**Hand-over: hot-swap drive tray, after the visit to the server maker**

They need a tray that carries one 2.5-inch SAS or SATA drive, so that a technician can swap it from the front aisle with the server running, one-handed and without tools at the bay. Volume is 300,000 a year. It is a middle-priced product: cost counts, but it must feel solid.

**Drive**
- SFF-8201: 69.85 wide, 100.45 long, up to 15 mm high, M3 side holes.
- Two positions 14 mm apart, with and without an interposer. In the rear one, the connector end sits 128.9 mm behind the bay's front face.
- The connector takes 25 N over its last 4 mm.

**Bay (fixed)**
- Pitch 16 mm. The guides take a tray 76.2 wide. From 20 mm behind the face on, it may be 12.8 high, from 7.3 below to 5.5 above the bay's centre plane. Side play is 1.2 mm in all; no rattle.
- One side wall has a cut-out 11 mm high. It starts 3 mm behind the face and reaches 3 mm beyond the 76.2 width. The face beside it is a 3 mm flat that may be pushed on.
- On the other side, two light guides end 121.3 mm behind the face, 36.6 mm from the tray's middle, 0.1 and 2.9 mm above the centre plane. Both lights must show at the front, unmixed.

**Use**
- Hand force 15 N at most, in and out. Release by one finger, 3 to 8 N. Pulling without releasing must not open it.
- Anything a hand reaches stands 50 N, also on a jammed tray.
- At most 6 mm proud of the bay's face; 80 g empty.
- Room for an 8 x 13 mm label.
- 200 swaps, 5 to 45 °C.

**Server**
- The drive gives off 9 W; front-to-rear air may warm by 15 °C.
- The front must close electrically against both neighbours, and the tray be earthed before the connector mates.
- Plastic parts over 4 g: UL 94 V-0.

The designer's answer:

**What the bay leaves us**

The guides give 76.2 mm and the drive takes 69.85, so each side has 3.17 mm. I make the rails 3.0 thick and 70.2 apart, which leaves the drive 0.35 mm in all. In height, a 15 mm drive in a 16 mm pitch leaves 1 mm.

The hand cases are 25 N at the connector against a 15 N limit, and 50 N on a jammed handle. Cooling needs 9 / (1.2 × 1005 × 15) = 0.0005 m³/s, or 0.5 l/s.

I use x to the rear, y across the thickness and z along the front, towards the lever's hinge. The bay's face is at x = -0.3 when the tray is seated.

**Choices that set the layout**

| Question | Chosen | Alternative, and why it loses |
|---|---|---|
| Frame | U of bezel and two rails; the drive is the cross-member | Tray with a floor: 0.8 mm sheet leaves 0.2 mm to the next drive, and shuts off its air |
| Plugging | Lever with a cam | Plain pull handle: the hand must give the full 25 N |
| Rails | Die-cast zinc | Folded sheet: needs added parts for the light channels and screw bosses |
| Screening | Plastic bezel with a thin spring shield | Metal bezel: heavier, and still needs springs to reach its neighbours |
| Lights | Clear pipes inside one rail | Pipes beside the rail: drive, rail and guide leave no width |

**Pulling in and pushing out with one lever**

The pivot is at x = 4.2, z = 32.2, and a finger works about 46 mm from it. Beyond the pivot, two claws reach out 8.1 mm. With the lever open at 55° they lie within the rail's outer face, so the tray slides in. As the lever shuts they rise into the cut-out and bear on its front edge.

Counted from where that edge meets the claw's corner round at 45°, the pull is about 5.6 mm with the tray centred, and 4.6 mm with it against the far guide. The connector needs 4. Closing takes at most 25 / cos 31° × 7.4 / 46 = 4.7 N before friction and the lever spring.

For unplugging, a heel on the lever meets the bay's face after about 16° and pushes the tray out by 6.2 mm. Its corner is 9.4 mm from the pivot: 25 × 9.4 / 46 = 5.1 N before friction.

On a jammed tray, taken as centred, the claws see 50 × 46 / 6.5 = 350 N, and the pin that plus the finger's 50 N, so 400 N. Each claw is 3.1 mm deep at its root and 1 mm thick, loaded 2.5 mm out: 175 × 2.5 / 1.6 = 270 MPa. Zinc yields at about 220, so the claws are a separate hardened steel U, staked to a zinc lever.

**A latch that a pull cannot open**

The button moves rearwards, but a hook must leave the lever sideways. A bell-crank catch turns one motion into the other. Its hook overlaps a bar on the lever by 1.0 mm, 7.8 mm in front of the catch's pivot and level with it. A pull on the lever therefore runs just below the pivot and holds the hook in.

The button pushes 10.3 mm below the pivot. Release comes at 1.0 × 10.3 / 7.8 = 1.3 mm of a 2.3 mm stroke, at an estimated 4 N. A torsion spring then throws the lever out until the claws' rear flanks lie on a ledge of the hinge rail.

The shut lever should touch the bezel at its far end only, where it cannot bind. The bezel's walls therefore fall back 0.3 mm towards the hinge.

**Rails that do several jobs**

Each rail has drive holes at x = 24 and 38 and again 76.6 mm behind, for the two drive positions. The countersunk heads sit in reliefs over a 1.4 mm web, below the sliding face. In the forward position the drive clears the rails' tabs by 0.65 mm.

A sprung bow stands 1.2 mm proud of each rail. Centred in 1.2 mm of play, each is pressed 0.6 mm. The bows also touch the guides long before the connector mates.

The button rail holds two light pipes, 1.7 x 1.4 mm, in channels that open inward and outward by turns. The die can form them without undercuts, and they trap the pipes.

An empty U would be soft: I estimate that its rails begin to yield when about 18 N squeezes their tips, and a hand may give 50 N. So the empty tray carries a blank, a rimmed panel of 82 x 70.1 mm in the drive's rear position, held by the four drive screws. The blocks that take them fill the panel's corners: just clear of the rim, they would leave slots too thin for the mould's steel. Only 5.4 mm of each rail stays free behind the last screw: 50 × 5.4 = 270 N·mm on a section modulus of 5.5 mm³, or 49 MPa. Pushed to one side, both rails share the 50 N over the 24.5 mm between tabs and front screws: 25 × 24.5 = 610 N·mm at most, where a bare rail stands 18 × 82 = 1480 N·mm.

**Closing the front, but not to air**

The bezel is 14 mm thick, which leaves 2 mm to the next one. The shield's arched fingers stand out to y = 8.4, so neighbouring fingers meet and each gives 0.4 mm. Their tips slide in slots in the bezel, to avoid snagging. Four tongues press on the rail tabs and earth the shield.

Air passes four windows in the lever, 8 mm wide and 20.5 mm high in all: 164 mm², the tightest place in the front. 0.5 l/s runs there at 3 m/s. Behind are the bezel's vents and 24 shield holes, 3.5 mm square. Along a 15 mm drive only 1 mm of height stays free: about 70 mm², or 7 m/s.

**Materials and processes at 300,000 a year**

| Piece | Material | Process, and what it asks |
|---|---|---|
| Bezel | PC-ABS V0 | Injection moulding with side slides; walls near 1.2 mm, draft |
| Button | PC-ABS V0 | Injection moulding; cored from behind |
| Blank | PC-ABS V0 | Injection moulding with side slides, which form the long sides and their screw holes; draft on the rest; a grade that is V-0 at 1 mm |
| Catch | Acetal | Injection moulding; parted on its middle plane |
| Light pipes (2) | Clear PC | Injection moulding in polished tools; gentle bends |
| Rails | Zinc | Die casting with slides; cored screw holes, only the pivot drilled |
| Lever | Zinc | Die casting with one slide, painted; cored panel |
| Cam claw | Stainless 420, 1.0 mm | Progressive die, then hardened to 42 HRC; one thickness, 1.5 mm inside bends |
| Shield, rail springs (2) | Stainless 301, 0.1 and 0.15 mm | Progressive die; bends across the grain |
| Pivot pin | Stainless 304 | Cold heading; hollow tail for rolling |
| Lever spring | Stainless 301 wire, 0.5 mm | Coiling |
| Catch spring | Spring steel, 0.35 mm | Coiling |

Bought: two M2.5 x 5 thread-forming truss-head screws and one 2 x 14 grooved pin to ISO 8742. Four M3 x 4 countersunk drive screws hold the blank, and later the drive.

**Building it from the bezel outwards**

1. Put the catch in the bezel, press in its pin, and drop its spring in from behind.
2. Clip on the shield, which closes the spring's seat.
3. Stake a bow on each rail; slide the pipes into the button rail.
4. Seat both rails from behind and drive the two screws, in a fixture that keeps the rails parallel. The heads seat on the rails' bosses, so the joint does not depend on the plastic.
5. Snap in the button.
6. Stake the claw to the lever. Lay in the lever spring, set lever and claw between the ears, push the pin through and roll its tail.
7. Set the blank between the rails and drive the four drive screws into it.

**Check against the brief**

| Target | Verdict |
|---|---|
| Drive size, two positions | Met: 70.2 mm between rails, holes 14 mm apart; the rear ones put the connector end 114.6 + 14 + 0.3 = 128.9 mm behind the face |
| Guides 76.2 x 12.8 | Met: the rails are higher only in front of x = 17, ahead of the 12.8 limit; only the sprung bows stand proud, and the claws in their cut-out |
| No rattle in 1.2 mm play | To be tested |
| Pull over the last 4 mm | Met: 4.6 mm at worst |
| Hand force 15 N | To be tested; about 5 N before friction |
| One hand, no tools at the bay | Met as drawn: one finger frees the lever, which springs out for the same hand to pull, and no screw holds the tray in the bay |
| Release 3 to 8 N | To be tested; estimated 4 N |
| Pull does not open it | Met by the hook's geometry; strength to be tested |
| 50 N, also jammed | Missed while blank and drive change places: the bare rail tips begin to yield at an estimated 18 N, and this stays open. With the blank in, 50 N brings them to 49 MPa, and zinc yields at about 220; the rest to be tested |
| 6 mm proud | Met: 4.6 mm, with the lever sprung out against its hook |
| 80 g | To be weighed; estimated 74 g, of which the blank and its screws are 10 g |
| Label 8 x 13 | Met: recess 9.6 x 14.4 mm |
| Lights | Windows are separate; stray light between the pipes behind them, and brightness across the 1 mm gap, to be tested |
| 9 W at 15 °C rise | To be tested with the server's fans |
| Electrical closure, early earth | Contacts are there; screening to be tested |
| V-0 over 4 g | Met by the blank, at about 8 g: its walls are 1.1 mm at the thinnest, and its grade is V-0 at 1 mm. The bezel is of V-0 material too, but if it weighs over 4 g, its grade must be rated at its thinnest wall; catch and pipes are well under 4 g |
| 200 swaps, 5 to 45 °C | To be tested |
| Middle price | Not costed |

**Weak spots**
- The U is soft without a cross-member. The drive braces the rails in use, and the blank in the empty tray. While blank and drive change places, the bare rails still stand only about 18 N. I can't accept that against 50 N: either the rails become 50 / 18 = 2.8 times as strong, or the server maker exempts this change. Which of the two is still to be settled.
- The unplugging stroke depends on the 3 mm face; on a 1.5 mm edge it drops to about 4.6 mm with the tray centred.
- A neighbour's 15 mm drive passes the free shield fingers by only 0.1 mm. Guide play and tolerances must be added up before release; if they use up the gap, the fingers' crest must come down.
- Nothing seals against dust or liquid.

design.py (build123d, millimetres) builds the pieces and their assembly, and ends with product, the parts list, where each made piece names the folder of its shop programs. Its other words: bodies: what moves as one, the first standing still; joins: how the copies of a body hold; joints: a tree, each at 0 in the pose drawn; holds_by: the pair that keeps a setting, or hand, or load; flexible: thin and springy; stops: copies that meet at the end of a range; followers: pushed along until they touch; springs: their two ends; order: each copy with the way it comes from, and how far; show: about six seconds of the product at work; stands: false if it is held, hung or bolted down; mounted: what a wall, door or bench holds; set: formed after fitting; part_of: the larger machine; yearly: how many are made in a year; spec: the ratings, loads, sizes and flows of such a product; tools: tool points with their payload. Part 1 of 2:

FILE: design.py
"""x runs to the rear, z towards the hinge."""
from math import asin, atan, cos, degrees, hypot, radians, sin, tan

from build123d import *


DRAFT, CAST_DRAFT, SHUT_DRAFT, FILLET = 0.6, 1.5, 3, 0.4

# Rails, die-cast with their tabs and ears: z = 0 is the face against the drive, +z is outward
RAIL_Z, DRIVE_H = 35.1, 15  # an SFF-8201 drive, 69.85 wide and up to 15 high, lies between the rails, centred in its bay
RAIL_END, RAIL_Y, RAIL_FAR, RAIL_H, WEB = 120, 7.3, 5.5, 3, 1.4  # the near edge slides in the bay's guide, outside the drive screws' heads
TIP_L, TIP_LEAD = 3, 0.9  # the tips taper on both edges and the outer face, to find the bay's guides
GROOVE_X, GROOVE_Y, GROOVE_W = 15, -3.9, 4.2
GROOVE_LEAD = 0.3  # the groove is shallow up to the first hole, where the lever bends the rail
HOLE_Y, HOLE_PITCH = 3 - DRIVE_H / 2, 76.6  # SFF-8201 side holes, M3, 3 above the drive's base
HOLE_X = (24, 38)  # the drive with and without an interposer
HOLE_D, SINK_D, RELIEF_D, NOTCH_L = 3.4, 5.4, 5.7, 5  # for ISO 7046 M3 countersunk screws, heads 5.5 across
LOW_RIM = (98, 116.5)
FIELD_DEPTH, FIELDS, OUTER_FIELDS = 0.2, ((15, 19.7, -6.2, -3), (64, 89, -6.2, -4)), ((32, 41, 1, 3), (62, 75, -0.5, 3))
DIMPLE_X, DIMPLE_D = (93.5, 106.5), 2
SKIN, CHANNEL_W, CHANNEL_Y = 0.7, 2.15, (0.1, 2.9)
OPEN_INWARD = ((14.5, 56), (100, 106))
CORED = (HOLE_X[1] + RELIEF_D, RAIL_END - TIP_L)  # the hinge rail is solid as far as the drive's front screw
TAB_X, TAB_T, TAB_L = 11.6, 1.9, 17.6
PRONG_X, PRONG_Y, PRONG_FALL = 2.4, 4.6, 0.2
EAR_X, EAR_Y, EAR_OUT, EAR_DROP, EAR_R = (0.1, 9.6), 4.95, 6.5, 5.5, 4
STRUT_H = 1.8  # each ear's rib runs on to the tab, to carry the pin's thrust
BOSS_D, BOSS_TIP = 5.3, 4.2  # each boss passes through the bezel, and its screw's head seats on the metal
PILOT_D, PILOT_L = 2.35, 5.7  # cored; the screw forms its own thread
SCREW_D, SCREW_L, SCREW_PITCH = 2.5, 5, 0.45
SCREW_HEAD, SCREW_HEAD_H = 5.7, 1.5  # JIS B 1111 truss head
SCREWS = ((4.3, 21.8), (6.3, -27.6))  # x and z of each head's seat

# Rail spring: its bow bears on the bay's guide; pressed nearly flat, it is backed by the drive through a window in the rail
BOW_T, BOW_W, BOW_X, BOW_RISE = 0.15, 3.8, 48.2, 1.2
DIP_WINDOW, DIP = (55.4, 59.6), ((51.5, 2.9), (55.2, 2.8), (57.5, 0.5), (59.8, 2.7))
BOW_TOE, BOW_ROOT = (42, 43), (66.2, 70.4)  # the toe slides, the root is staked
PEG_X, PEG_D, PEG_HEAD, PEG_HEAD_H = 68, 1.8, 2.6, 0.6

# Bezel: z = 0 is midway between the rails
BEZEL_Y, WALL, FRONT, BACK = 7, 1.2, -0.3, 11.5
FLOOR, WALL_TOP, POST_TOP, KNEE_Z = BACK - WALL, RAIL_Z - EAR_DROP, RAIL_Z - 0.2, -12.8
WALL_FALL = 0.3  # the walls fall back towards the hinge, so that the shut lever stops at its far end and cannot bind
HOOD_X, HOOD_Z, POCKET_X, NOSE_R = -4.4, -17.6, -2.5, 2
BUTTON_Z, POCKET_H = -25.6, 10
POCKET_TOP, POCKET_LOW, CHANNEL_HALF = BUTTON_Z + POCKET_H / 2, BUTTON_Z - POCKET_H / 2, BEZEL_Y - WALL - 0.1
CHIN_X, CHIN_BACK, CHIN_Z, NECK_Y = -4, 2.2, -37, 5.7
LENS_Y, LENS_Z, LENS_W, LENS_H = 2.3, -34.3, 3, 2.2
SLOT_X, SLOT_SPAN = 1.7, (FRONT + WALL_FALL + WALL, 2.5)  # a full wall stays in front of the fingers' slots
SOCKET_WALL, NIP = 0.9, 0.05  # the sockets stand proud of the bosses
CUP_Y, CUP_R, CUP_LIP = 1.5, 2.2, 1  # a cup holds the lever spring's coil in line for the pin
VENTS = ((HOOD_Z, -8.6), (-7.4, -0.6), (0.6, 7.4), (8.6, 16.5))

# EMI shield: its fingers meet their neighbours' in bays 16 apart
SHIELD_T, SHIELD_R, SHIELD_L = 0.1, 0.4, 55
FINGERS, FINGER_PITCH, FINGER_W = 6, 10, 5
SHIELD_SIDE = ((BACK + SHIELD_T / 2, 7.4), (6, 8.35), (SLOT_X, 7.45), (SLOT_X, 6.3))  # corner, crest, knee, tip; the tips end within the wall, to clear lever and button when pressed
NOTCH_END, PORT_X, SLIT_X, SLIT_W = 5.1, (8.5, 10), (6.5, 8.8), 0.4
SPLIT_END, SPLIT_Z = 4.3, (-5, 15)
MESH, MESH_PITCH, MESH_COUNT = 3.5, 4, (3, 8)
APRON_Y, APRON_Z = 6.5, -32  # the back runs on under the button rail's tab, past its screw, and ends above the light pipes' way in
TONGUE_Y, TONGUE_W, TONGUE_L, TONGUE_BEND = 4.5, 1.8, 3, 5  # two sprung tongues press on each tab and earth the shield

# Lever and cam claw, drawn shut about the pivot
PIVOT, OPEN = (4.2, 32.2), 55
LEVER_Y, LEVER_FRONT, LEVER_BACK, LEVER_WALL, LEVER_EDGE = 6.7, -9, FRONT - PIVOT[0], 1.6, 0.7
LEVER_TOP, PANEL_END, VENT_FACE, LEVER_KNEE, LEVER_TIP = 5, -15.4, -5.8, -42, -47.8
LIP_X, LIP_Z = LEVER_FRONT + 1.2, LEVER_TOP + 0.8
STEP_Z = 3.6  # the rear corner is lower, to swing inside the rail's height and clear the bay's edge
HEEL_X, HEEL_Y, HEEL_Z = -6.5, 3, 6.8  # behind the lip, the heel pushes on the bay's face and unplugs the drive
SKIRT_Y, SKIRT = 5.4, ((LEVER_BACK, -13.3), (-1.2, -14.6), (-1.2, -39.7), (LEVER_BACK, -42.7))
WINDOW_W, WINDOWS = 8, ((-23, -18.5), (-30, -24.5), (-37, -31.5), (-43.5, -38.5))
LABEL_W, LABEL_Z = 9.6, (-9.8, 4.6)
STUD_D, STUD_Z, STUD_HEAD, STUD_HEAD_H = 2.2, (-9.5, -0.8), 3.2, 0.8
CAM_T, CAM_X, CAM_Y, CAM_Z, CAM_R = 1, LEVER_FRONT + LEVER_WALL, EAR_Y - 0.2, (-12.5, 2.2), 4.4
CAM_BEND, CAM_LIP = 1.5 * CAM_T, -3.8
CLAW_X, CLAW_Z = (-1.5, 0.3), 8.1  # shut, the claws stand 2.2 above the rail, in a cut-out 3 behind the bay's face
FLANK = ((1.6, 4, 0.6), (CLAW_X[1], CLAW_Z, 0.6))  # open, the claws' rear flanks lie on the rail's ledge
CHEEK = ((CAM_LIP, CAM_Z[0], 0.5), (CAM_LIP, -CAM_R, 1.5), (CAM_R, -CAM_R, 4.2), (CAM_R, 4, 2.2), *FLANK,
         (CLAW_X[0], CLAW_Z, 0.6), (CLAW_X[0], 3.8, 0.6), (CAM_LIP, CAM_Z[1], 0.6))  # x, z, radius
PIN_D, PIN_HEAD, PIN_HEAD_H = 2.5, 3.4, 0.6
PIN_BORE, PIN_POINT, PIN_TAIL, ROLL_H = 1.6, 2.1, 1.25, 0.4
EAR_BORE, EAR_SINK = PIN_D + 0.05, 2.9
CAM_BORE, STUD_HOLE = PIN_D + 0.15, STUD_D + 0.2
WIRE, COIL_R, COIL_PITCH, COILS, LEG = 0.5, 1.8, 0.6, 8, 8.5

# Latch
HOOK_X, HOOK_Z, HOOK_T, OVERLAP, LATCH_GAP, CATCH_Y = -2.2, -13.6, 1.3, 1, 0.3, 3.5
CATCH_PIVOT, CATCH_SWING, HUB_D, HUB_Y = (5.6, HOOK_Z), 13, 4.2, 5.5  # level with the hook, so that a pull cannot open it
AXLE_D = 2  # ISO 8742: the hub's bore has the pin's size, and only the ridges grip; the pin turns in the bezel
BAR_X, BAR_Z = HOOK_X + LATCH_GAP - PIVOT[0], HOOK_Z - OVERLAP - PIVOT[1]  # the lever's bar behind the hook
NEST_X, NEST_Z = BAR_X - HOOK_T - 2 * LATCH_GAP, BAR_Z + OVERLAP + LATCH_GAP
NEST_Y = CATCH_Y + 1  # wider than the side play of lever and catch together
FOOT_X, FOOT_Z = (1, 3.2), SCREWS[1][1] + SCREW_HEAD / 2 + 0.2  # the foot meets the button as near its middle as lets the screw pass
SPRING_Z, SPRING_D, SPRING_WIRE, SPIGOT_D = -21.9, 3, 0.35, 1.9  # the spring goes in through the bezel's floor, and the shield closes its seat
BUTTON_WALL, BUTTON_BACK, DISH_D, STROKE = 1.3, 0, 5.8, 2.3
BARB_L, BARB_Y, BARB_H = 2, 6.3, 3.6
BARB_X = FLOOR - STROKE - BARB_L  # pressed, the button's legs stand on the bezel's floor
GUIDE_X, GUIDE_W, GUIDE_PLAY = (POCKET_X + 0.3, BARB_X + BARB_L - 0.6), 1.4, 0.07  # runners on the button's corners slide in the pocket, which widens from this play at its floor
BUTTON_Y, BUTTON_H = CHANNEL_HALF - GUIDE_PLAY, POCKET_H - 2 * GUIDE_PLAY  # over the runners

PIPE_W, PIPE_H = 1.7, 1.4  # the pipes end with the rail, where the bay's own light guides meet them
PIPE_TIP, PIPE_LEAD = RAIL_END - 1.5, 0.2
LIFT = RAIL_Z + RAIL_H + BOW_RISE

# Blank: in the empty tray it braces the rails from the drive's rear position, and backs the rail springs
BLANK_HOLES = (HOLE_X[1], HOLE_X[1] + HOLE_PITCH)
BLOCK_W, BLOCK_L, BLOCK_PILOT = 5.4, 3.6, 2.6  # the drive screws form their own threads in the blocks
BLANK_X, BLANK_W = (BLANK_HOLES[0] - BLOCK_W / 2, BLANK_HOLES[1] + BLOCK_W / 2), 2 * RAIL_Z - 0.1  # the blocks end with the panel
BLANK_WINDOW, BLANK_PITCH = 14, 20
DRIVE_SCREW_D, DRIVE_SCREW_L, DRIVE_SCREW_PITCH, DRIVE_SCREW_HEAD = 3, 4, 0.5, 5.5  # ISO 7046
DRIVE_SCREW_SINK = (DRIVE_SCREW_HEAD - DRIVE_SCREW_D) / 2
DRIVE_SEAT = WEB + (DRIVE_SCREW_HEAD - SINK_D) / 2  # the head's face, from the rail's inner face


def spread(count, pitch):
    return [(i - (count - 1) / 2) * pitch for i in range(count)]


def patch(u0, u1, v0, v1, r=0):
    """Sketches a rectangle between two pairs of edges."""
    with Locations(((u0 + u1) / 2, (v0 + v1) / 2)):
        return RectangleRounded(u1 - u0, v1 - v0, r) if r else Rectangle(u1 - u0, v1 - v0)


def bore(d, u, v, plane):
    return plane * Pos(u, v) * Cylinder(d / 2, 40, mode=Mode.PRIVATE)


def stud(plane, u, v, d, grip, head, height, staked):
    """A stud whose end is upset to a head beyond what it grips; before staking, the same metal stands as a plain tail."""
    with BuildPart(mode=Mode.PRIVATE) as shape:
        with BuildSketch(plane), Locations((u, v)):
            Circle(d / 2)
        extrude(amount=grip if staked else grip + height * (head / d) ** 2)
        if staked:
            with BuildSketch(plane.offset(grip)), Locations((u, v)):
                Circle(head / 2)
            extrude(amount=height)
    return shape.part


def boss(x, z, play=0):
    """A rail's tapered boss, from the tab to its screw's seat at x."""
    return Plane.YZ.offset(x) * Pos(0, z) * Cone(BOSS_TIP / 2 + play, BOSS_D / 2 + play, TAB_X - x, align=(Align.CENTER, Align.CENTER, Align.MIN), mode=Mode.PRIVATE)


def rail_bar(front, seat_x, screw_z, rim_resumes, staked):
    """What both rails share: the bar with its drive holes and spring seat, and the tab with its boss."""
    holes = [(x + rear, HOLE_Y) for x in HOLE_X for rear in (0, HOLE_PITCH)]
    near, far, tip = GROOVE_Y - GROOVE_W / 2, GROOVE_Y + GROOVE_W / 2, RAIL_END - TIP_L
    with BuildPart() as bar:
        with BuildSketch():
            Polygon((front, -RAIL_Y), (tip, -RAIL_Y), (RAIL_END, TIP_LEAD - RAIL_Y), (RAIL_END, RAIL_FAR - TIP_LEAD), (tip, RAIL_FAR),
                    (GROOVE_X + 2, RAIL_FAR), (GROOVE_X, RAIL_Y), (front, RAIL_Y), align=None)
        extrude(amount=RAIL_H)
        draft(bar.faces().filter_by(Plane.XY, reverse=True), Plane.XY, CAST_DRAFT)
        with BuildSketch(Plane.XZ):
            Polygon((tip - 1, RAIL_H), (RAIL_END, RAIL_H - TIP_LEAD), (RAIL_END, RAIL_H), align=None)
        extrude(amount=RAIL_Y, both=True, mode=Mode.SUBTRACT)
        fillet([e for e in bar.edges() if e.center().Z > RAIL_H - TIP_LEAD - 0.1 and e.center().X > GROOVE_X + 2 and abs((e % 0).X) > 0.5], 0.3)
        with BuildSketch(Plane.XY.offset(RAIL_H - GROOVE_LEAD)):
            patch(GROOVE_X, HOLE_X[0], near, far)
        extrude(amount=RAIL_H, taper=-CAST_DRAFT, mode=Mode.SUBTRACT)
        with BuildSketch(Plane.XY.offset(WEB)), Locations(holes):
            Circle(RELIEF_D / 2)
        extrude(amount=RAIL_H, taper=-CAST_DRAFT, mode=Mode.SUBTRACT)
        with BuildSketch(Plane.XY.offset(WEB)):
            Polygon((HOLE_X[0], near), (tip, near), (RAIL_END, near + TIP_LEAD), (RAIL_END, far), (HOLE_X[0], far), align=None)
        extrude(amount=RAIL_H, taper=-CAST_DRAFT, mode=Mode.SUBTRACT)
        with BuildSketch(Plane.XZ.offset(-HOLE_Y)):  # the rim is notched for the screw heads
            for x0, x1, lead in [(x - NOTCH_L / 2, x + NOTCH_L / 2, 0.5) for x in HOLE_X] + [(LOW_RIM[0], rim_resumes, 6)]:
                Polygon((x0, WEB), (x1, WEB), (x1 + 0.5, RAIL_H), (x0 - lead, RAIL_H), align=None)
        extrude(amount=RAIL_Y, mode=Mode.SUBTRACT)
        with Locations([(x, y, WEB) for x, y in holes]):
            CounterSinkHole(HOLE_D / 2, SINK_D / 2, counter_sink_angle=90)
        with BuildSketch(Plane.XY.offset(WEB)):
            patch(*DIP_WINDOW, near, far)
        extrude(amount=-WEB, taper=CAST_DRAFT, mode=Mode.SUBTRACT)
        with BuildSketch():  # shallow fields and dimples for the part marks
            for field in FIELDS:
                patch(*field, 0.5)
            with Locations([(x, HOLE_Y) for x in DIMPLE_X]):
                Circle(DIMPLE_D / 2)
        extrude(amount=FIELD_DEPTH, mode=Mode.SUBTRACT)
        add(stud(Plane.XY.offset(WEB), PEG_X, GROOVE_Y, PEG_D, BOW_T, PEG_HEAD, PEG_HEAD_H, staked))
        with BuildPart() as tab:
            with BuildSketch():
                patch(TAB_X, TAB_X + TAB_T, -RAIL_Y, RAIL_Y)
            extrude(amount=-TAB_L)
            draft(tab.faces().filter_by(Plane.XY, reverse=True).sort_by(Axis.X)[1:], Plane.XY.rotated((180, 0, 0)), 1)
        fillet(bar.edges().filter_by(Axis.Y).sort_by_distance((TAB_X + TAB_T, 0, 0))[0], FILLET)
        add(boss(seat_x, screw_z - RAIL_Z))
        with BuildSketch(Plane.YZ.offset(seat_x)), Locations((0, screw_z - RAIL_Z)):
            Circle(PILOT_D / 2)
        extrude(amount=PILOT_L, taper=1, mode=Mode.SUBTRACT)
    return bar.part


def channels(x0, x1):
    """Two channels that open towards the drive. Their ends slope like their sides, and pass x0 and x1 at half the rail's height."""
    reach = RAIL_H / 2 * tan(radians(SHUT_DRAFT))
    with BuildPart(mode=Mode.PRIVATE) as room:
        with BuildSketch():
            for y in CHANNEL_Y:
                patch(x0 - reach, x1 + reach, y - CHANNEL_W / 2, y + CHANNEL_W / 2)
        extrude(amount=RAIL_H - SKIN, taper=SHUT_DRAFT)
    return room.part


def make_hinge_rail(drilled=True, staked=True):
    px, pz = PIVOT[0], PIVOT[1] - RAIL_Z
    rib_z = pz + 0.5
    slope_x = px + ((RAIL_H - pz) * sin(radians(OPEN)) + LEVER_BACK + 0.2) / cos(radians(OPEN))  # the ears slope to clear the open lever
    root, tip = (Vector(px, pz) + Vector(x, z).rotate(Axis.Z, -OPEN) for x, z, _ in FLANK)
    ledge = root + (tip - root) * 0.65
    with BuildPart() as rail:
        add(rail_bar(EAR_X[0], *SCREWS[0], LOW_RIM[1], staked))
        add(Pos(0, 0, -FIELD_DEPTH) * channels(*CORED), mode=Mode.SUBTRACT)  # for an even wall
        with BuildSketch(Plane.XY.offset(RAIL_H)):
            for field in OUTER_FIELDS:
                patch(*field, 0.5)
        extrude(amount=-FIELD_DEPTH, mode=Mode.SUBTRACT)
        with BuildSketch(Plane.XZ):  # the ears are set back round a small rib
            patch(*EAR_X, -EAR_DROP, 0)
            fillet(vertices().group_by(Axis.Y)[0], 0.6)
            patch(px, TAB_X, rib_z - STRUT_H / 2, rib_z + STRUT_H / 2)
        extrude(amount=EAR_OUT, both=True)
        with BuildSketch(Plane.XZ), Locations((EAR_X[1] - 1.7, rib_z)):
            SlotOverall(3, 1.2)
        extrude(amount=EAR_OUT + 0.3, both=True)
        with BuildSketch(Plane.XZ):
            Polygon((-1, -EAR_DROP), (EAR_X[0], -EAR_DROP), (EAR_X[0], RAIL_H - (slope_x - EAR_X[0]) / tan(radians(OPEN))), (slope_x, RAIL_H), (-1, RAIL_H), align=None)
            fillet(vertices().sort_by(Axis.Y)[2], EAR_R)
        extrude(amount=RAIL_Y, both=True, mode=Mode.SUBTRACT)
        with BuildSketch(Plane.YZ.offset(TAB_X)):
            Rectangle(2 * EAR_Y, 20)
        extrude(amount=-TAB_X, taper=-1, mode=Mode.SUBTRACT)
        with BuildSketch(Plane.XZ):  # the ledge that stops the claws
            Polygon((ledge.X, 0), (TAB_X, 0), (TAB_X, tip.Y), (tip.X, tip.Y), (ledge.X, ledge.Y), align=None)
        extrude(amount=EAR_OUT, both=True)
        if drilled:
            with Locations(Plane.XZ.offset(EAR_OUT) * Pos(px, pz)):
                CounterSinkHole(EAR_BORE / 2, EAR_SINK / 2, counter_sink_angle=90)
    return rail.part


def make_button_rail(staked=True):
    with BuildPart() as rail:
        add(rail_bar(PRONG_X, SCREWS[1][0], -SCREWS[1][1], RAIL_END, staked))
        with BuildSketch():  # two prongs carry the bezel
            patch(0, TAB_X, -PRONG_Y, PRONG_Y)
        extrude(amount=RAIL_H, taper=-CAST_DRAFT, mode=Mode.SUBTRACT)
        with BuildSketch(Plane.XZ):
            Polygon((PRONG_X, 0), (TAB_X, 0), (PRONG_X, PRONG_FALL), align=None)
        extrude(amount=RAIL_Y, both=True, mode=Mode.SUBTRACT)
        ends = [TAB_X - 1, *(x for span in OPEN_INWARD for x in span), RAIL_END + 1]
        for i, span in enumerate(zip(ends, ends[1:])):  # the channels open outward and inward by turns, and so trap the pipes
            add(channels(*span) if i % 2 else channels(*span).mirror(Plane.XY.offset(RAIL_H / 2)), mode=Mode.SUBTRACT)
        mirror(about=Plane.XY, mode=Mode.REPLACE)
    return rail.part


def bow_line():
    """The rail spring's middle line, from its toe over the bow and the dip to its root."""
    toe, root = ([(x, WEB + BOW_T / 2) for x in span] for span in (BOW_TOE, BOW_ROOT))
    return FilletPolyline(*toe, (BOW_X, RAIL_H + BOW_RISE + 0.25), *DIP, *root, radius=[0.8, 2.5] + 5 * [0.8]).wire()


def make_rail_spring():
    line = bow_line()
    with BuildPart() as spring:
        with BuildSketch(Plane.XZ):
            trace(line, BOW_T)
        extrude(amount=BOW_W / 2, both=True)
        add(bore(PEG_D + 0.1, PEG_X, 0, Plane.XY), mode=Mode.SUBTRACT)
    return spring.part


def bezel_channel():
    """The lever's channel and the button's pocket, open to the front."""
    with BuildPart(mode=Mode.PRIVATE) as room:
        with BuildSketch(Plane.YZ.offset(FLOOR)):
            patch(-CHANNEL_HALF, CHANNEL_HALF, HOOD_Z + 0.15, RAIL_Z + 1)
            patch(-CHANNEL_HALF, CHANNEL_HALF, POCKET_LOW, POCKET_TOP)
        extrude(amount=HOOD_X - FLOOR, taper=-DRAFT)
        fillet(room.edges().group_by(Axis.X)[-1].filter_by(Axis.Z), FILLET)
    return room.part

def bezel_hollow():
    """The rooms that open to the rear: behind the hood, round the rails' bosses, the catch spring and the light pipes."""
    with BuildPart(mode=Mode.PRIVATE) as room:
        with BuildSketch(Plane.XZ):
            Polygon((HOOD_X + WALL, HOOD_Z + 0.2), (HOOD_X + WALL, HOOD_Z - 0.6), (POCKET_X + 2, POCKET_TOP), (BACK, POCKET_TOP), (BACK, HOOD_Z + 0.2), align=None)
        extrude(amount=BEZEL_Y, both=True)
        with BuildSketch(Plane.YZ.offset(BACK)):
            Rectangle(2 * (BEZEL_Y - WALL), 2 * RAIL_Z)
        extrude(amount=HOOD_X - BACK, taper=DRAFT, mode=Mode.INTERSECT)
        with BuildSketch(Plane.YZ.offset(BACK)):  # a ledge stays on each wall, and guides the button's top runner
            patch(CHANNEL_HALF - GUIDE_W, BEZEL_Y, POCKET_TOP - 1, POCKET_TOP + WALL)
            mirror(about=Plane.YZ)
        extrude(amount=HOOD_X - BACK, taper=-DRAFT, mode=Mode.SUBTRACT)
        add([boss(x - NIP, z, 0.1) for x, z in SCREWS])
        with BuildSketch(Plane.YZ.offset(FLOOR)), Locations((0, SPRING_Z)):
            Circle(SPRING_D / 2 + 0.15)
        extrude(amount=WALL, taper=-SHUT_DRAFT)
        with BuildSketch(Plane.YZ.offset(CHIN_X + WALL)):
            patch(WALL - NECK_Y, NECK_Y - WALL, CHIN_Z + WALL, POCKET_LOW - WALL - 0.1, FILLET)
        extrude(amount=BACK - CHIN_X - WALL, taper=-DRAFT)
        with BuildSketch(Plane.YZ.offset(CHIN_X)), Locations((LENS_Y, LENS_Z), (-LENS_Y, LENS_Z)):  # the windows are funnels for the lenses
            Rectangle(LENS_W + 0.2, LENS_H + 0.2)
        extrude(amount=WALL, taper=-10)
    return room.part

def make_bezel():
    channel, hollow, vent = bezel_channel(), bezel_hollow(), CHANNEL_HALF - FILLET
    sides = Plane.XZ.offset(BEZEL_Y), Plane.XZ.offset(-BEZEL_Y)
    with BuildPart() as bezel:
        with BuildSketch(Plane.XZ):
            Polygon((CHIN_X, CHIN_Z + 0.1), (CHIN_BACK, CHIN_Z), (CHIN_BACK, -RAIL_Z - PRONG_FALL), (BACK, -RAIL_Z), (BACK, POST_TOP), (FLOOR, POST_TOP),
                    (FLOOR, WALL_TOP), (FRONT + WALL_FALL, WALL_TOP), (FRONT, KNEE_Z), (HOOD_X, HOOD_Z), (HOOD_X, HOOD_Z - 1.2), (POCKET_X, POCKET_TOP),
                    (POCKET_X, POCKET_LOW - 0.2), (CHIN_X, POCKET_LOW - 0.5), align=None)
            fillet(vertices().filter_by_position(Axis.X, HOOD_X, CHIN_X), 0.6)
            fillet(vertices().filter_by_position(Axis.Y, KNEE_Z, KNEE_Z), 3)
        extrude(amount=BEZEL_Y, both=True)
        with BuildSketch():  # the nose is rounded, the back edges are broken for the shield
            patch(HOOD_X, BACK, -BEZEL_Y, BEZEL_Y)
            fillet(vertices().group_by(Axis.X)[0], NOSE_R)
            chamfer(vertices().group_by(Axis.X)[-1], 0.4)
        extrude(amount=LIFT, both=True, mode=Mode.INTERSECT)
        add(channel, mode=Mode.SUBTRACT)
        for x, z in SCREWS:  # sockets for the rails' bosses
            with BuildSketch(Plane.YZ.offset(FLOOR)), Locations((0, z)):
                Circle(BOSS_D / 2 + 0.1 + SOCKET_WALL)
            extrude(amount=x - NIP - FLOOR, taper=CAST_DRAFT)
        add(hollow, mode=Mode.SUBTRACT)
        with BuildPart():  # the lever spring's cup, on an arm
            px, seat = PIVOT[0], PIVOT[1] - CUP_R
            with BuildSketch(Plane.YZ.offset(FLOOR)):
                patch(-CUP_Y, CUP_Y, seat - WALL, seat + CUP_LIP)
            extrude(amount=px - CUP_R - 0.8 - FLOOR, taper=DRAFT)
            with BuildSketch(Plane.XZ):
                patch(px + CUP_R + 0.8, FLOOR, seat, seat + CUP_LIP)
                with Locations(PIVOT):
                    Circle(CUP_R)
            extrude(amount=CUP_Y, both=True, mode=Mode.SUBTRACT)
        with BuildSketch(Plane.YZ.offset(FLOOR)):
            for span in VENTS:
                patch(-vent, vent, *span)
        extrude(amount=WALL, mode=Mode.SUBTRACT)
        with BuildSketch(*sides):  # the neck
            patch(CHIN_BACK, BACK, CHIN_Z, POCKET_LOW - WALL)
        extrude(amount=BEZEL_Y - NECK_Y, both=True, mode=Mode.SUBTRACT)
        with BuildSketch(*sides):  # room for the ears to pass
            patch(FLOOR, BACK, WALL_TOP, RAIL_Z)
        extrude(amount=BEZEL_Y - EAR_Y + 0.1, both=True, mode=Mode.SUBTRACT)
        with BuildSketch(*sides):  # slots for the shield's fingers and the button's barbs, and the catch pin's bearings
            for z in spread(FINGERS, FINGER_PITCH):
                patch(*SLOT_SPAN, z - FINGER_W / 2 - 0.2, z + FINGER_W / 2 + 0.2)
            patch(BARB_X, FLOOR, BUTTON_Z - BARB_H / 2 - 0.25, BUTTON_Z + BARB_H / 2 + 0.25)
            with Locations(CATCH_PIVOT):
                Circle(AXLE_D / 2 + 0.1)
        extrude(amount=WALL + 0.1 + FILLET, both=True, mode=Mode.SUBTRACT)
    return bezel.part


def shield_line():
    """The shield's middle line from tip to tip."""
    return FilletPolyline([(x, -y) for x, y in SHIELD_SIDE[::-1]] + list(SHIELD_SIDE), radius=SHIELD_R + SHIELD_T / 2).wire()


def shield_cuts():
    """Notches, ports and slits of each side: x from and to, z from and to, corner radius."""
    gaps = [(z - (FINGER_PITCH - FINGER_W) / 2, z + (FINGER_PITCH - FINGER_W) / 2) for z in spread(FINGERS - 1, FINGER_PITCH)]
    return ([(0, NOTCH_END, *z, 0.4) for z in gaps] + [(*PORT_X, *z, 0.2) for z in gaps]
            + [(*SLIT_X, z - SLIT_W / 2, z + SLIT_W / 2, 0.15) for z in spread(FINGERS - 2, FINGER_PITCH)]
            + [(0, SPLIT_END, z - SLIT_W / 2, z + SLIT_W / 2, 0.15) for z in SPLIT_Z])


def tongues():
    """The middle of each earth tongue's root, in y and z."""
    return [(y, z - TONGUE_L / 2) for _, z in SCREWS for y in (TONGUE_Y, -TONGUE_Y)]


def make_shield():
    line, rise = shield_line(), TONGUE_L * sin(radians(TONGUE_BEND))
    with BuildPart() as shield:
        with BuildSketch():
            trace(line, SHIELD_T)
        extrude(amount=SHIELD_L / 2, both=True)
        with BuildSketch(Plane.XZ):
            for cut in shield_cuts():
                patch(*cut)
        extrude(amount=10, both=True, mode=Mode.SUBTRACT)
        with BuildSketch(Plane.YZ.offset(BACK)):
            patch(-APRON_Y, APRON_Y, APRON_Z, 0, 0.5)
        extrude(amount=SHIELD_T)
        with BuildSketch(Plane.YZ.offset(BACK)):
            with GridLocations(MESH_PITCH, MESH_PITCH, *MESH_COUNT):
                RectangleRounded(MESH, MESH, 0.4)
            with Locations([(0, z) for _, z in SCREWS]):
                Circle(BOSS_D / 2 + 0.1)
            with Locations(tongues()):
                patch(-TONGUE_W / 2 - SLIT_W, TONGUE_W / 2 + SLIT_W, 0, TONGUE_L + SLIT_W)
        extrude(amount=SHIELD_T, mode=Mode.SUBTRACT)
        with BuildSketch(*[Plane((BACK, y, z), x_dir=(1, 0, 0), z_dir=(0, -1, 0)) for y, z in tongues()]):  # drawn free; the tabs press them flat
            Polygon((0, 0), (SHIELD_T, 0), (SHIELD_T + rise, TONGUE_L), (rise, TONGUE_L), align=None)
        extrude(amount=TONGUE_W / 2, both=True)
    return shield.part


def lever_side():
    """The lever's outline from the side: its front from lip to tip, and its back from tip to lip."""
    tip = LEVER_FRONT + 0.2
    front = [(LEVER_FRONT, LIP_Z), (LEVER_FRONT, PANEL_END), (VENT_FACE, WINDOWS[0][1]), (VENT_FACE, LEVER_KNEE), (tip, -45.4), (tip, LEVER_TIP)]
    back = [(tip + 1, LEVER_TIP), (LEVER_BACK, -44.2), (LEVER_BACK, STEP_Z), (LIP_X, LEVER_TOP), (LIP_X, LIP_Z)]
    return front, back


def make_lever(staked=True):
    front, back = lever_side()
    skirt_x = SKIRT[1][0]
    with BuildPart() as lever:
        with BuildSketch(Plane.XZ):
            Polygon(*front, *back, align=None)
        extrude(amount=LEVER_Y, both=True)
        draft(lever.faces().filter_by(Axis.Y), Plane.YZ.offset(LEVER_BACK).rotated((0, 0, 180)), 1)
        chamfer([e for f in lever.faces() if f.normal_at().X < -0.5 for e in f.edges() if abs(e.center().Y) > 1], LEVER_EDGE)
        with BuildSketch(Plane.YZ):  # the tip's corners are rounded
            patch(-LEVER_Y - 0.1, LEVER_Y + 0.1, LEVER_TIP - 0.1, 2 * LEVER_TOP, 2.2)
        extrude(amount=LEVER_FRONT, mode=Mode.INTERSECT)
        with BuildSketch(Plane.XZ):  # the heel
            Polygon((LEVER_FRONT, STEP_Z), (HEEL_X, STEP_Z), (HEEL_X, HEEL_Z), (LIP_X, HEEL_Z), (LEVER_FRONT, LIP_Z), align=None)
            fillet(vertices().group_by(Axis.X)[-1].sort_by(Axis.Y)[-1], FILLET)
        extrude(amount=HEEL_Y, both=True)
        with BuildSketch(Plane.XZ):  # the skirt enters the bezel
            Polygon(*SKIRT, align=None)
        extrude(amount=SKIRT_Y, both=True)
        with BuildSketch(Plane.XZ):  # the bar with its lead-in, and the hook's nest in front of it
            Polygon((BAR_X, BAR_Z), (BAR_X + 0.3, BAR_Z), (LEVER_BACK, BAR_Z + 1.3), (LEVER_BACK, -44), (BAR_X, -44), align=None)
        extrude(amount=NEST_Y, both=True)
        with BuildSketch(Plane.XZ):
            Polygon((BAR_X, LEVER_TIP), (BAR_X, NEST_Z), (NEST_X + 0.8, NEST_Z), (NEST_X, NEST_Z - 0.9), (NEST_X, LEVER_TIP), align=None)
        extrude(amount=NEST_Y, both=True, mode=Mode.SUBTRACT)
        with BuildSketch(Plane.YZ.offset(skirt_x)):
            for span in WINDOWS:
                patch(-WINDOW_W / 2, WINDOW_W / 2, *span, 0.5)
        extrude(amount=LEVER_FRONT - skirt_x, taper=-1, mode=Mode.SUBTRACT)
        for x, half, z in ((CAM_X, SKIRT_Y - 0.1, CAM_Z[0] - 0.5), (CAM_X, WINDOW_W / 2, PANEL_END + 0.5), (VENT_FACE + 0.4, WINDOW_W / 2 - 0.1, WINDOWS[0][1] + LEVER_WALL)):
            with BuildPart(mode=Mode.SUBTRACT) as core:  # the panel is cored from behind
                with BuildSketch(Plane.YZ.offset(x)):
                    patch(-half, half, z, CAM_Z[1] + FILLET)
                extrude(amount=-x, taper=-1)
                fillet(core.edges().filter_by_position(Axis.X, x, x / 3), FILLET)
        with BuildSketch(Plane.YZ.offset(LEVER_FRONT)):  # the label's recess
            patch(-LABEL_W / 2, LABEL_W / 2, *LABEL_Z, 0.3)
        extrude(amount=0.25, mode=Mode.SUBTRACT)
        add([stud(Plane.YZ.offset(CAM_X), 0, z, STUD_D, CAM_T, STUD_HEAD, STUD_HEAD_H, staked) for z in STUD_Z])
    return lever.part


def make_cam_claw():
    x, y = CAM_X + CAM_T / 2, CAM_Y - CAM_T / 2
    with BuildPart() as cam:
        with BuildSketch():
            with BuildLine():
                FilletPolyline((CAM_R, -y), (x, -y), (x, y), (CAM_R, y), radius=CAM_BEND + CAM_T / 2)
            trace(line_width=CAM_T)
        extrude(amount=-CAM_Z[0], both=True)
        with BuildSketch(Plane.XZ):
            with BuildLine():
                FilletPolyline((CAM_X, CAM_Z[0]), *[p[:2] for p in CHEEK], (CAM_X, CAM_Z[1]), radius=[p[2] for p in CHEEK])
                Line((CAM_X, CAM_Z[1]), (CAM_X, CAM_Z[0]))
            make_face()
            Circle(CAM_BORE / 2, mode=Mode.SUBTRACT)
        extrude(amount=CAM_Y, both=True, mode=Mode.INTERSECT)
        with BuildSketch(Plane.YZ.offset(CAM_X)):
            with Locations([(0, z) for z in STUD_Z]):
                Circle(STUD_HOLE / 2)
        extrude(amount=CAM_T, mode=Mode.SUBTRACT)
    return cam.part


def pin_profile(staked):
    """Radius and height round the pivot pin, from the floor of its hollow tail to its head."""
    r, hollow, head = PIN_D / 2, PIN_BORE / 2, PIN_HEAD / 2
    rolled = [(hollow, -EAR_OUT - ROLL_H), (head, -EAR_OUT - ROLL_H), (head, -EAR_OUT)]
    pointed = [(hollow, -EAR_OUT - PIN_TAIL), (PIN_POINT / 2, -EAR_OUT - PIN_TAIL)]
    return [(0, 0.7 - EAR_OUT), (hollow, 0.3 - EAR_OUT), *(rolled if staked else pointed), (r, -EAR_OUT),
            (r, EAR_OUT), (head, EAR_OUT), (head, EAR_OUT + PIN_HEAD_H), (0, EAR_OUT + PIN_HEAD_H)]


def make_pivot_pin(staked=True):
    """A semi-tubular rivet: its pointed tail finds the bores and the coil, and is then rolled over outside the far ear."""
    with BuildPart() as pin:
        with BuildSketch(Plane.XZ):
            Polygon(*pin_profile(staked), align=None)
            fillet(vertices().group_by(Axis.Y)[-1].sort_by(Axis.X)[-1], PIN_HEAD_H / 2)
            if staked:
                fillet(vertices().group_by(Axis.Y)[0], ROLL_H / 2)
        revolve(axis=Axis.Z)
    return pin.part


def spring_legs():
    """Where the lever spring's legs leave its coil, in degrees about the pivot: one bears on the bezel's floor, one on the cam claw."""
    reach, lead = hypot(COIL_R, LEG), degrees(atan(COIL_R / LEG))
    floor, cam = (degrees(asin((gap - WIRE / 2) / reach)) for gap in (FLOOR - PIVOT[0], -CAM_X - CAM_T))
    return floor - lead, 180 - cam - OPEN + lead


def spring_wire():
    first, last = spring_legs()
    height = COIL_PITCH * (COILS + (last - first) / 360)
    with BuildLine(mode=Mode.PRIVATE) as wire:
        coil = Helix(COIL_PITCH, height, COIL_R, center=(0, 0, -height / 2))
        Line(coil @ 0 - Vector(0, LEG), coil @ 0)
        Line(coil @ 1, coil @ 1 + Vector(0, LEG).rotate(Axis.Z, last - first))
    return wire.wire()


def make_lever_spring():
    path = spring_wire()
    with BuildPart() as spring:
        with BuildSketch(Plane(path @ 0, z_dir=path % 0)):
            Circle(WIRE / 2)
        sweep(path=path, is_frenet=True)
    return spring.part


def make_catch():
    px, pz = CATCH_PIVOT
    hook = [(-0.2, -15), (HOOK_X, -15), (HOOK_X, HOOK_Z), (HOOK_X - 0.5, HOOK_Z), (HOOK_X - HOOK_T, HOOK_Z - 0.9), (HOOK_X - HOOK_T, -15.6), (HOOK_X - 0.6, -16.7)]
    leg = [(2, -16.8), (1.6, SPRING_Z), (FOOT_X[0], FOOT_Z + 0.7), (FOOT_X[0], FOOT_Z), (FOOT_X[0] + 1.4, FOOT_Z),
           (FOOT_X[1], SPRING_Z - 1.7), (FOOT_X[1], SPRING_Z + 1.7), (4.4, -15)]
    with BuildPart() as catch:
        with BuildSketch(Plane.XZ):
            Polygon(*[(x - px, z - pz) for x, z in hook + leg + [(px, pz), (px, -11.8), (3.4, -11.8)]], align=None)
            fillet(vertices().group_by(Axis.Y)[0], 0.5)
            fillet(vertices().sort_by_distance((HOOK_X - px, -15 - pz))[0], FILLET)  # the hook's root
        extrude(amount=CATCH_Y, both=True, taper=DRAFT)
        with BuildSketch(Plane.XZ):
            Circle(HUB_D / 2)
        extrude(amount=HUB_Y, both=True, taper=DRAFT)
        with BuildSketch(Plane.XZ.offset(CATCH_Y), Plane.XZ.offset(-CATCH_Y)), Locations((-3.1, -1.4)):  # a round core pocket in each side
            Circle(0.8)
        extrude(amount=CATCH_Y - 0.7, both=True, taper=2, mode=Mode.SUBTRACT)
        with BuildSketch(Plane.YZ.offset(FOOT_X[1] - px - 0.1)):  # the spring's spigot
            with Locations((0, SPRING_Z - pz)):
                Circle(SPIGOT_D / 2)
        extrude(amount=1.3, taper=12)
        with Locations(Plane.XZ.offset(HUB_Y)):
            CounterSinkHole(AXLE_D / 2, AXLE_D / 2 + 0.25, counter_sink_angle=90)
    return catch.part


def make_button():
    inner, end = BUTTON_Y - BUTTON_WALL, BARB_X + BARB_L
    with BuildPart() as button:
        with BuildSketch(Plane.YZ.offset(end)):
            Rectangle(2 * BUTTON_Y - 0.2, BUTTON_H)
        extrude(amount=CHIN_X - end, taper=DRAFT)
        fillet(button.faces().sort_by(Axis.X)[0].edges().filter_by(Axis.Z), 1.8)
        with BuildSketch(Plane.XZ):  # the top edge is bevelled under the hood
            Polygon((CHIN_X, BUTTON_H / 2 - 1), (CHIN_X + 1.5, BUTTON_H / 2), (CHIN_X, BUTTON_H / 2), align=None)
        extrude(amount=BUTTON_Y, both=True, mode=Mode.SUBTRACT)
        with BuildSketch(Plane.YZ.offset(end)):  # the runners
            with GridLocations(2 * BUTTON_Y - GUIDE_W, BUTTON_H - GUIDE_W, 2, 2):
                Rectangle(GUIDE_W, GUIDE_W)
        extrude(amount=GUIDE_X[0] - end)
        with BuildPart(mode=Mode.SUBTRACT) as core:
            with BuildSketch(Plane.YZ.offset(CHIN_X + 1.6)):
                Rectangle(2 * inner - 0.2, BUTTON_H - 2 * BUTTON_WALL - 0.2)
            extrude(amount=end - CHIN_X, taper=-DRAFT)
            fillet(core.edges().filter_by_position(Axis.X, CHIN_X, end), 0.7)
        with BuildSketch():  # behind the cap only the two sides run on, as legs; their tips are thinned, to pass the screw's socket while they are bent in
            Polygon((BUTTON_BACK, -inner), (GUIDE_X[1], -inner - 0.1), (end, -inner - 0.25), (end, inner + 0.25), (GUIDE_X[1], inner + 0.1), (BUTTON_BACK, inner), align=None)
        extrude(amount=BUTTON_H, both=True, mode=Mode.SUBTRACT)
        with BuildSketch(Plane.XZ):
            patch(GUIDE_X[1], end, BARB_H / 2, BUTTON_H)
            mirror(about=Plane.XZ)
        extrude(amount=BARB_Y, both=True, mode=Mode.SUBTRACT)
        with BuildSketch():  # the barbs
            Polygon((BARB_X, inner + 0.5), (end, inner + 0.5), (end, BUTTON_Y), (BARB_X + 0.4, BARB_Y), (BARB_X, BARB_Y), align=None)
            mirror(about=Plane.XZ)
        extrude(amount=BARB_H / 2, both=True)
        with BuildSketch(Plane.YZ.offset(CHIN_X + 1)):  # the rib that pushes the catch runs up to the wall, to pick up the foot as the button is snapped in
            patch(-0.6, 0.6, -1, BUTTON_H / 2 - BUTTON_WALL)
        extrude(amount=FOOT_X[0] - CHIN_X - 1, taper=DRAFT)
        with BuildSketch(Plane.YZ.offset(CHIN_X)):
            Circle(DISH_D / 2)
        extrude(amount=0.3, taper=45, mode=Mode.SUBTRACT)
    return button.part


def make_catch_spring():
    with BuildPart() as spring:
        with BuildSketch():
            Circle(SPRING_D / 2)
            Circle(SPRING_D / 2 - SPRING_WIRE, mode=Mode.SUBTRACT)
        extrude(amount=BACK - FOOT_X[1])
    return spring.part


def pipe_side():
    """A light pipe from the side: its underside from lens to tail, and its top with the two lugs that stop it on tab and bezel."""
    low, lens, wall, lug = -RAIL_Z - (RAIL_H + PIPE_H) / 2, LENS_Z + LENS_H / 2, CHIN_X + WALL, TAB_X - 0.3
    under = [(CHIN_X, lens - LENS_H), (1, lens - LENS_H), (lug - WALL, low), (PIPE_TIP, low), (RAIL_END, low + PIPE_LEAD)]
    top = [(RAIL_END, low + PIPE_H - PIPE_LEAD), (PIPE_TIP, low + PIPE_H), (lug, low + PIPE_H), (lug, 0.5 - RAIL_Z), (lug - WALL, 0.5 - RAIL_Z),
           (lug - WALL, low + PIPE_H + 0.1), (1, lens), (wall + WALL, lens), (wall + WALL, lens + 0.7), (wall, lens + 0.7), (wall, lens), (CHIN_X, lens)]
    return under, top


def make_light_pipe(which):
    lens, tail = (-LENS_Y, LENS_Y)[which], CHANNEL_Y[which]
    stations = ((CHIN_X, lens, LENS_W), (0, lens, LENS_W), (FLOOR - 0.5, tail, PIPE_W), (PIPE_TIP, tail, PIPE_W), (RAIL_END, tail, PIPE_W - 2 * PIPE_LEAD))
    under, top = pipe_side()
    with BuildPart() as pipe:
        with BuildSketch(Plane.XZ):
            Polygon(*under, *top, align=None)
        extrude(amount=BEZEL_Y, both=True)
        with BuildSketch():
            Polygon(*[(x, y - w / 2) for x, y, w in stations], *[(x, y + w / 2) for x, y, w in stations[::-1]], align=None)
            fillet(vertices().filter_by_position(Axis.X, -1, BACK), 5)
        extrude(amount=-LIFT, mode=Mode.INTERSECT)
    return pipe.part

def make_frame_screw():
    """Thread-forming truss-head screw with a cross recess."""
    with BuildPart() as screw:
        Cylinder(SCREW_HEAD / 2, SCREW_HEAD_H, align=(Align.CENTER, Align.CENTER, Align.MIN))
        fillet(screw.edges().sort_by(Axis.Z)[-1], 1.2)
        Cylinder(SCREW_D / 2, SCREW_L, align=(Align.CENTER, Align.CENTER, Align.MAX))
        with BuildSketch(Plane.XY.offset(SCREW_HEAD_H)):
            Rectangle(2.7, 0.6)
            Rectangle(0.6, 2.7)
        extrude(amount=-0.9, mode=Mode.SUBTRACT)
    return screw.part


def make_blank():
    """A rimmed panel in the drive's place, with a block for a screw in each corner."""
    x0, x1 = BLANK_X
    lean, low, high = RAIL_Y * tan(radians(DRAFT)), BLANK_W / 2 - BLOCK_L, (BLANK_W - WALL) / 2
    with BuildPart() as blank:
        with BuildSketch():  # the ends have draft; slides form the long sides
            Polygon((x0, 0), (x0 + lean, -RAIL_Y), (x1 - lean, -RAIL_Y), (x1, 0), align=None)
        extrude(amount=BLANK_W / 2, both=True)
        fillet(blank.edges().filter_by_position(Axis.Y, 1 - RAIL_Y, -1), 1)
        with BuildSketch(Plane.XZ.offset(RAIL_Y - WALL)):
            patch(x0 + WALL, x1 - WALL, WALL - BLANK_W / 2, BLANK_W / 2 - WALL)
        extrude(amount=-RAIL_Y, taper=-DRAFT, mode=Mode.SUBTRACT)
        with BuildSketch(Plane.XZ.offset(RAIL_Y)):  # windows save weight
            with Locations([((x0 + x1) / 2 + u, v) for u in spread(3, BLANK_PITCH) for v in spread(3, BLANK_PITCH)]):
                RectangleRounded(BLANK_WINDOW, BLANK_WINDOW, 2)
        extrude(amount=-WALL, taper=-DRAFT, mode=Mode.SUBTRACT)
        with BuildSketch(Plane.XZ.offset(RAIL_Y - WALL)):  # the blocks run into the rim on two sides
            for span in ((x0 + WALL / 2, x0 + BLOCK_W), (x1 - BLOCK_W, x1 - WALL / 2)):
                patch(*span, low, high)
                patch(*span, -high, -low)
        extrude(amount=WALL - RAIL_Y - HOLE_Y - BLOCK_W / 2, taper=DRAFT)
        for side in (1, -1):
            with BuildSketch(Plane.XY.offset(side * BLANK_W / 2)), Locations([(x, HOLE_Y) for x in BLANK_HOLES]):
                Circle(BLOCK_PILOT / 2)
            extrude(amount=-side * (BLOCK_L + 1), taper=DRAFT, mode=Mode.SUBTRACT)
    return blank.part


def make_drive_screw():
    """Countersunk screw with a cross recess; z = 0 is the head's face."""
    with BuildPart() as screw:
        Cone(DRIVE_SCREW_D / 2, DRIVE_SCREW_HEAD / 2, DRIVE_SCREW_SINK, align=(Align.CENTER, Align.CENTER, Align.MAX))
        with Locations((0, 0, -DRIVE_SCREW_SINK)):
            Cylinder(DRIVE_SCREW_D / 2, DRIVE_SCREW_L - DRIVE_SCREW_SINK, align=(Align.CENTER, Align.CENTER, Align.MAX))
        with BuildSketch():
            Rectangle(2.6, 0.5)
            Rectangle(0.5, 2.6)
        extrude(amount=-0.7, mode=Mode.SUBTRACT)
    return screw.part


def make_catch_pin():
    """ISO 8742 grooved pin. The ridges of its middle third, 2.1 across, bite into the catch's hub; it is drawn plain"""
    with BuildPart() as pin:
        Cylinder(AXLE_D / 2, 2 * BEZEL_Y, align=(Align.CENTER, Align.CENTER, Align.MIN))
        chamfer(pin.edges().filter_by(GeomType.CIRCLE), 0.2)
    return pin.part


def at(x, z, y=0):
    return (x, y, z + LIFT)


COIL_PLACE = Location(at(*PIVOT), (90, 0, spring_legs()[0]))

if __name__ == "__main__":
    bow, screw, drive_screw = make_rail_spring(), make_frame_screw(), make_drive_screw()
    assembly = Compound(children=[
        Location(at(0, 0)) * make_bezel(),  # Bezel-1
        Location(at(0, 0)) * make_shield(),  # EMI shield-1
        Location(at(0, RAIL_Z)) * make_hinge_rail(),  # Hinge rail-1
        Location(at(0, -RAIL_Z)) * make_button_rail(),  # Button rail-1
        Location(at(0, RAIL_Z, GROOVE_Y)) * bow,  # Rail spring-1
        Location(at(0, -RAIL_Z, GROOVE_Y), (180, 0, 0)) * bow,  # Rail spring-2
        Location(at(0, 0)) * make_light_pipe(0),  # Activity light pipe-1
        Location(at(0, 0)) * make_light_pipe(1),  # Status light pipe-1
        *[Location(at(*seat), (0, -90, 0)) * screw for seat in SCREWS],  # Frame screw
        Location(at(*PIVOT), (0, OPEN, 0)) * make_lever(),  # Lever-1
        Location(at(*PIVOT), (0, OPEN, 0)) * make_cam_claw(),  # Cam claw-1
        Location(at(*PIVOT), (90, 0, 0)) * make_pivot_pin(),  # Pivot pin-1
        COIL_PLACE * make_lever_spring(),  # Lever spring-1
        Location(at(*CATCH_PIVOT)) * make_catch(),  # Catch-1
        Location(at(*CATCH_PIVOT, BEZEL_Y), (90, 0, 0)) * make_catch_pin(),  # Catch pin-1
        Location(at(FOOT_X[1], SPRING_Z), (0, 90, 0)) * make_catch_spring(),  # Catch spring-1
        Location(at(0, BUTTON_Z)) * make_button(),  # Button-1
        Location(at(0, 0)) * make_blank(),  # Blank-1
        *[Location(at(x, side * (RAIL_Z + DRIVE_SEAT), HOLE_Y), (0 if side > 0 else 180, 0, 0)) * drive_screw for side in (1, -1) for x in BLANK_HOLES],  # Drive screw
    ])

LEG_TIPS = [tuple((COIL_PLACE * spring_wire()) @ end) for end in (0, 1)]
THUMB = 50
LEVER_OUT = Vector(-cos(radians(OPEN)), 0, sin(radians(OPEN)))
product = {
    "name": "2.5-inch hot-swap drive tray",
    "yearly": 300000,
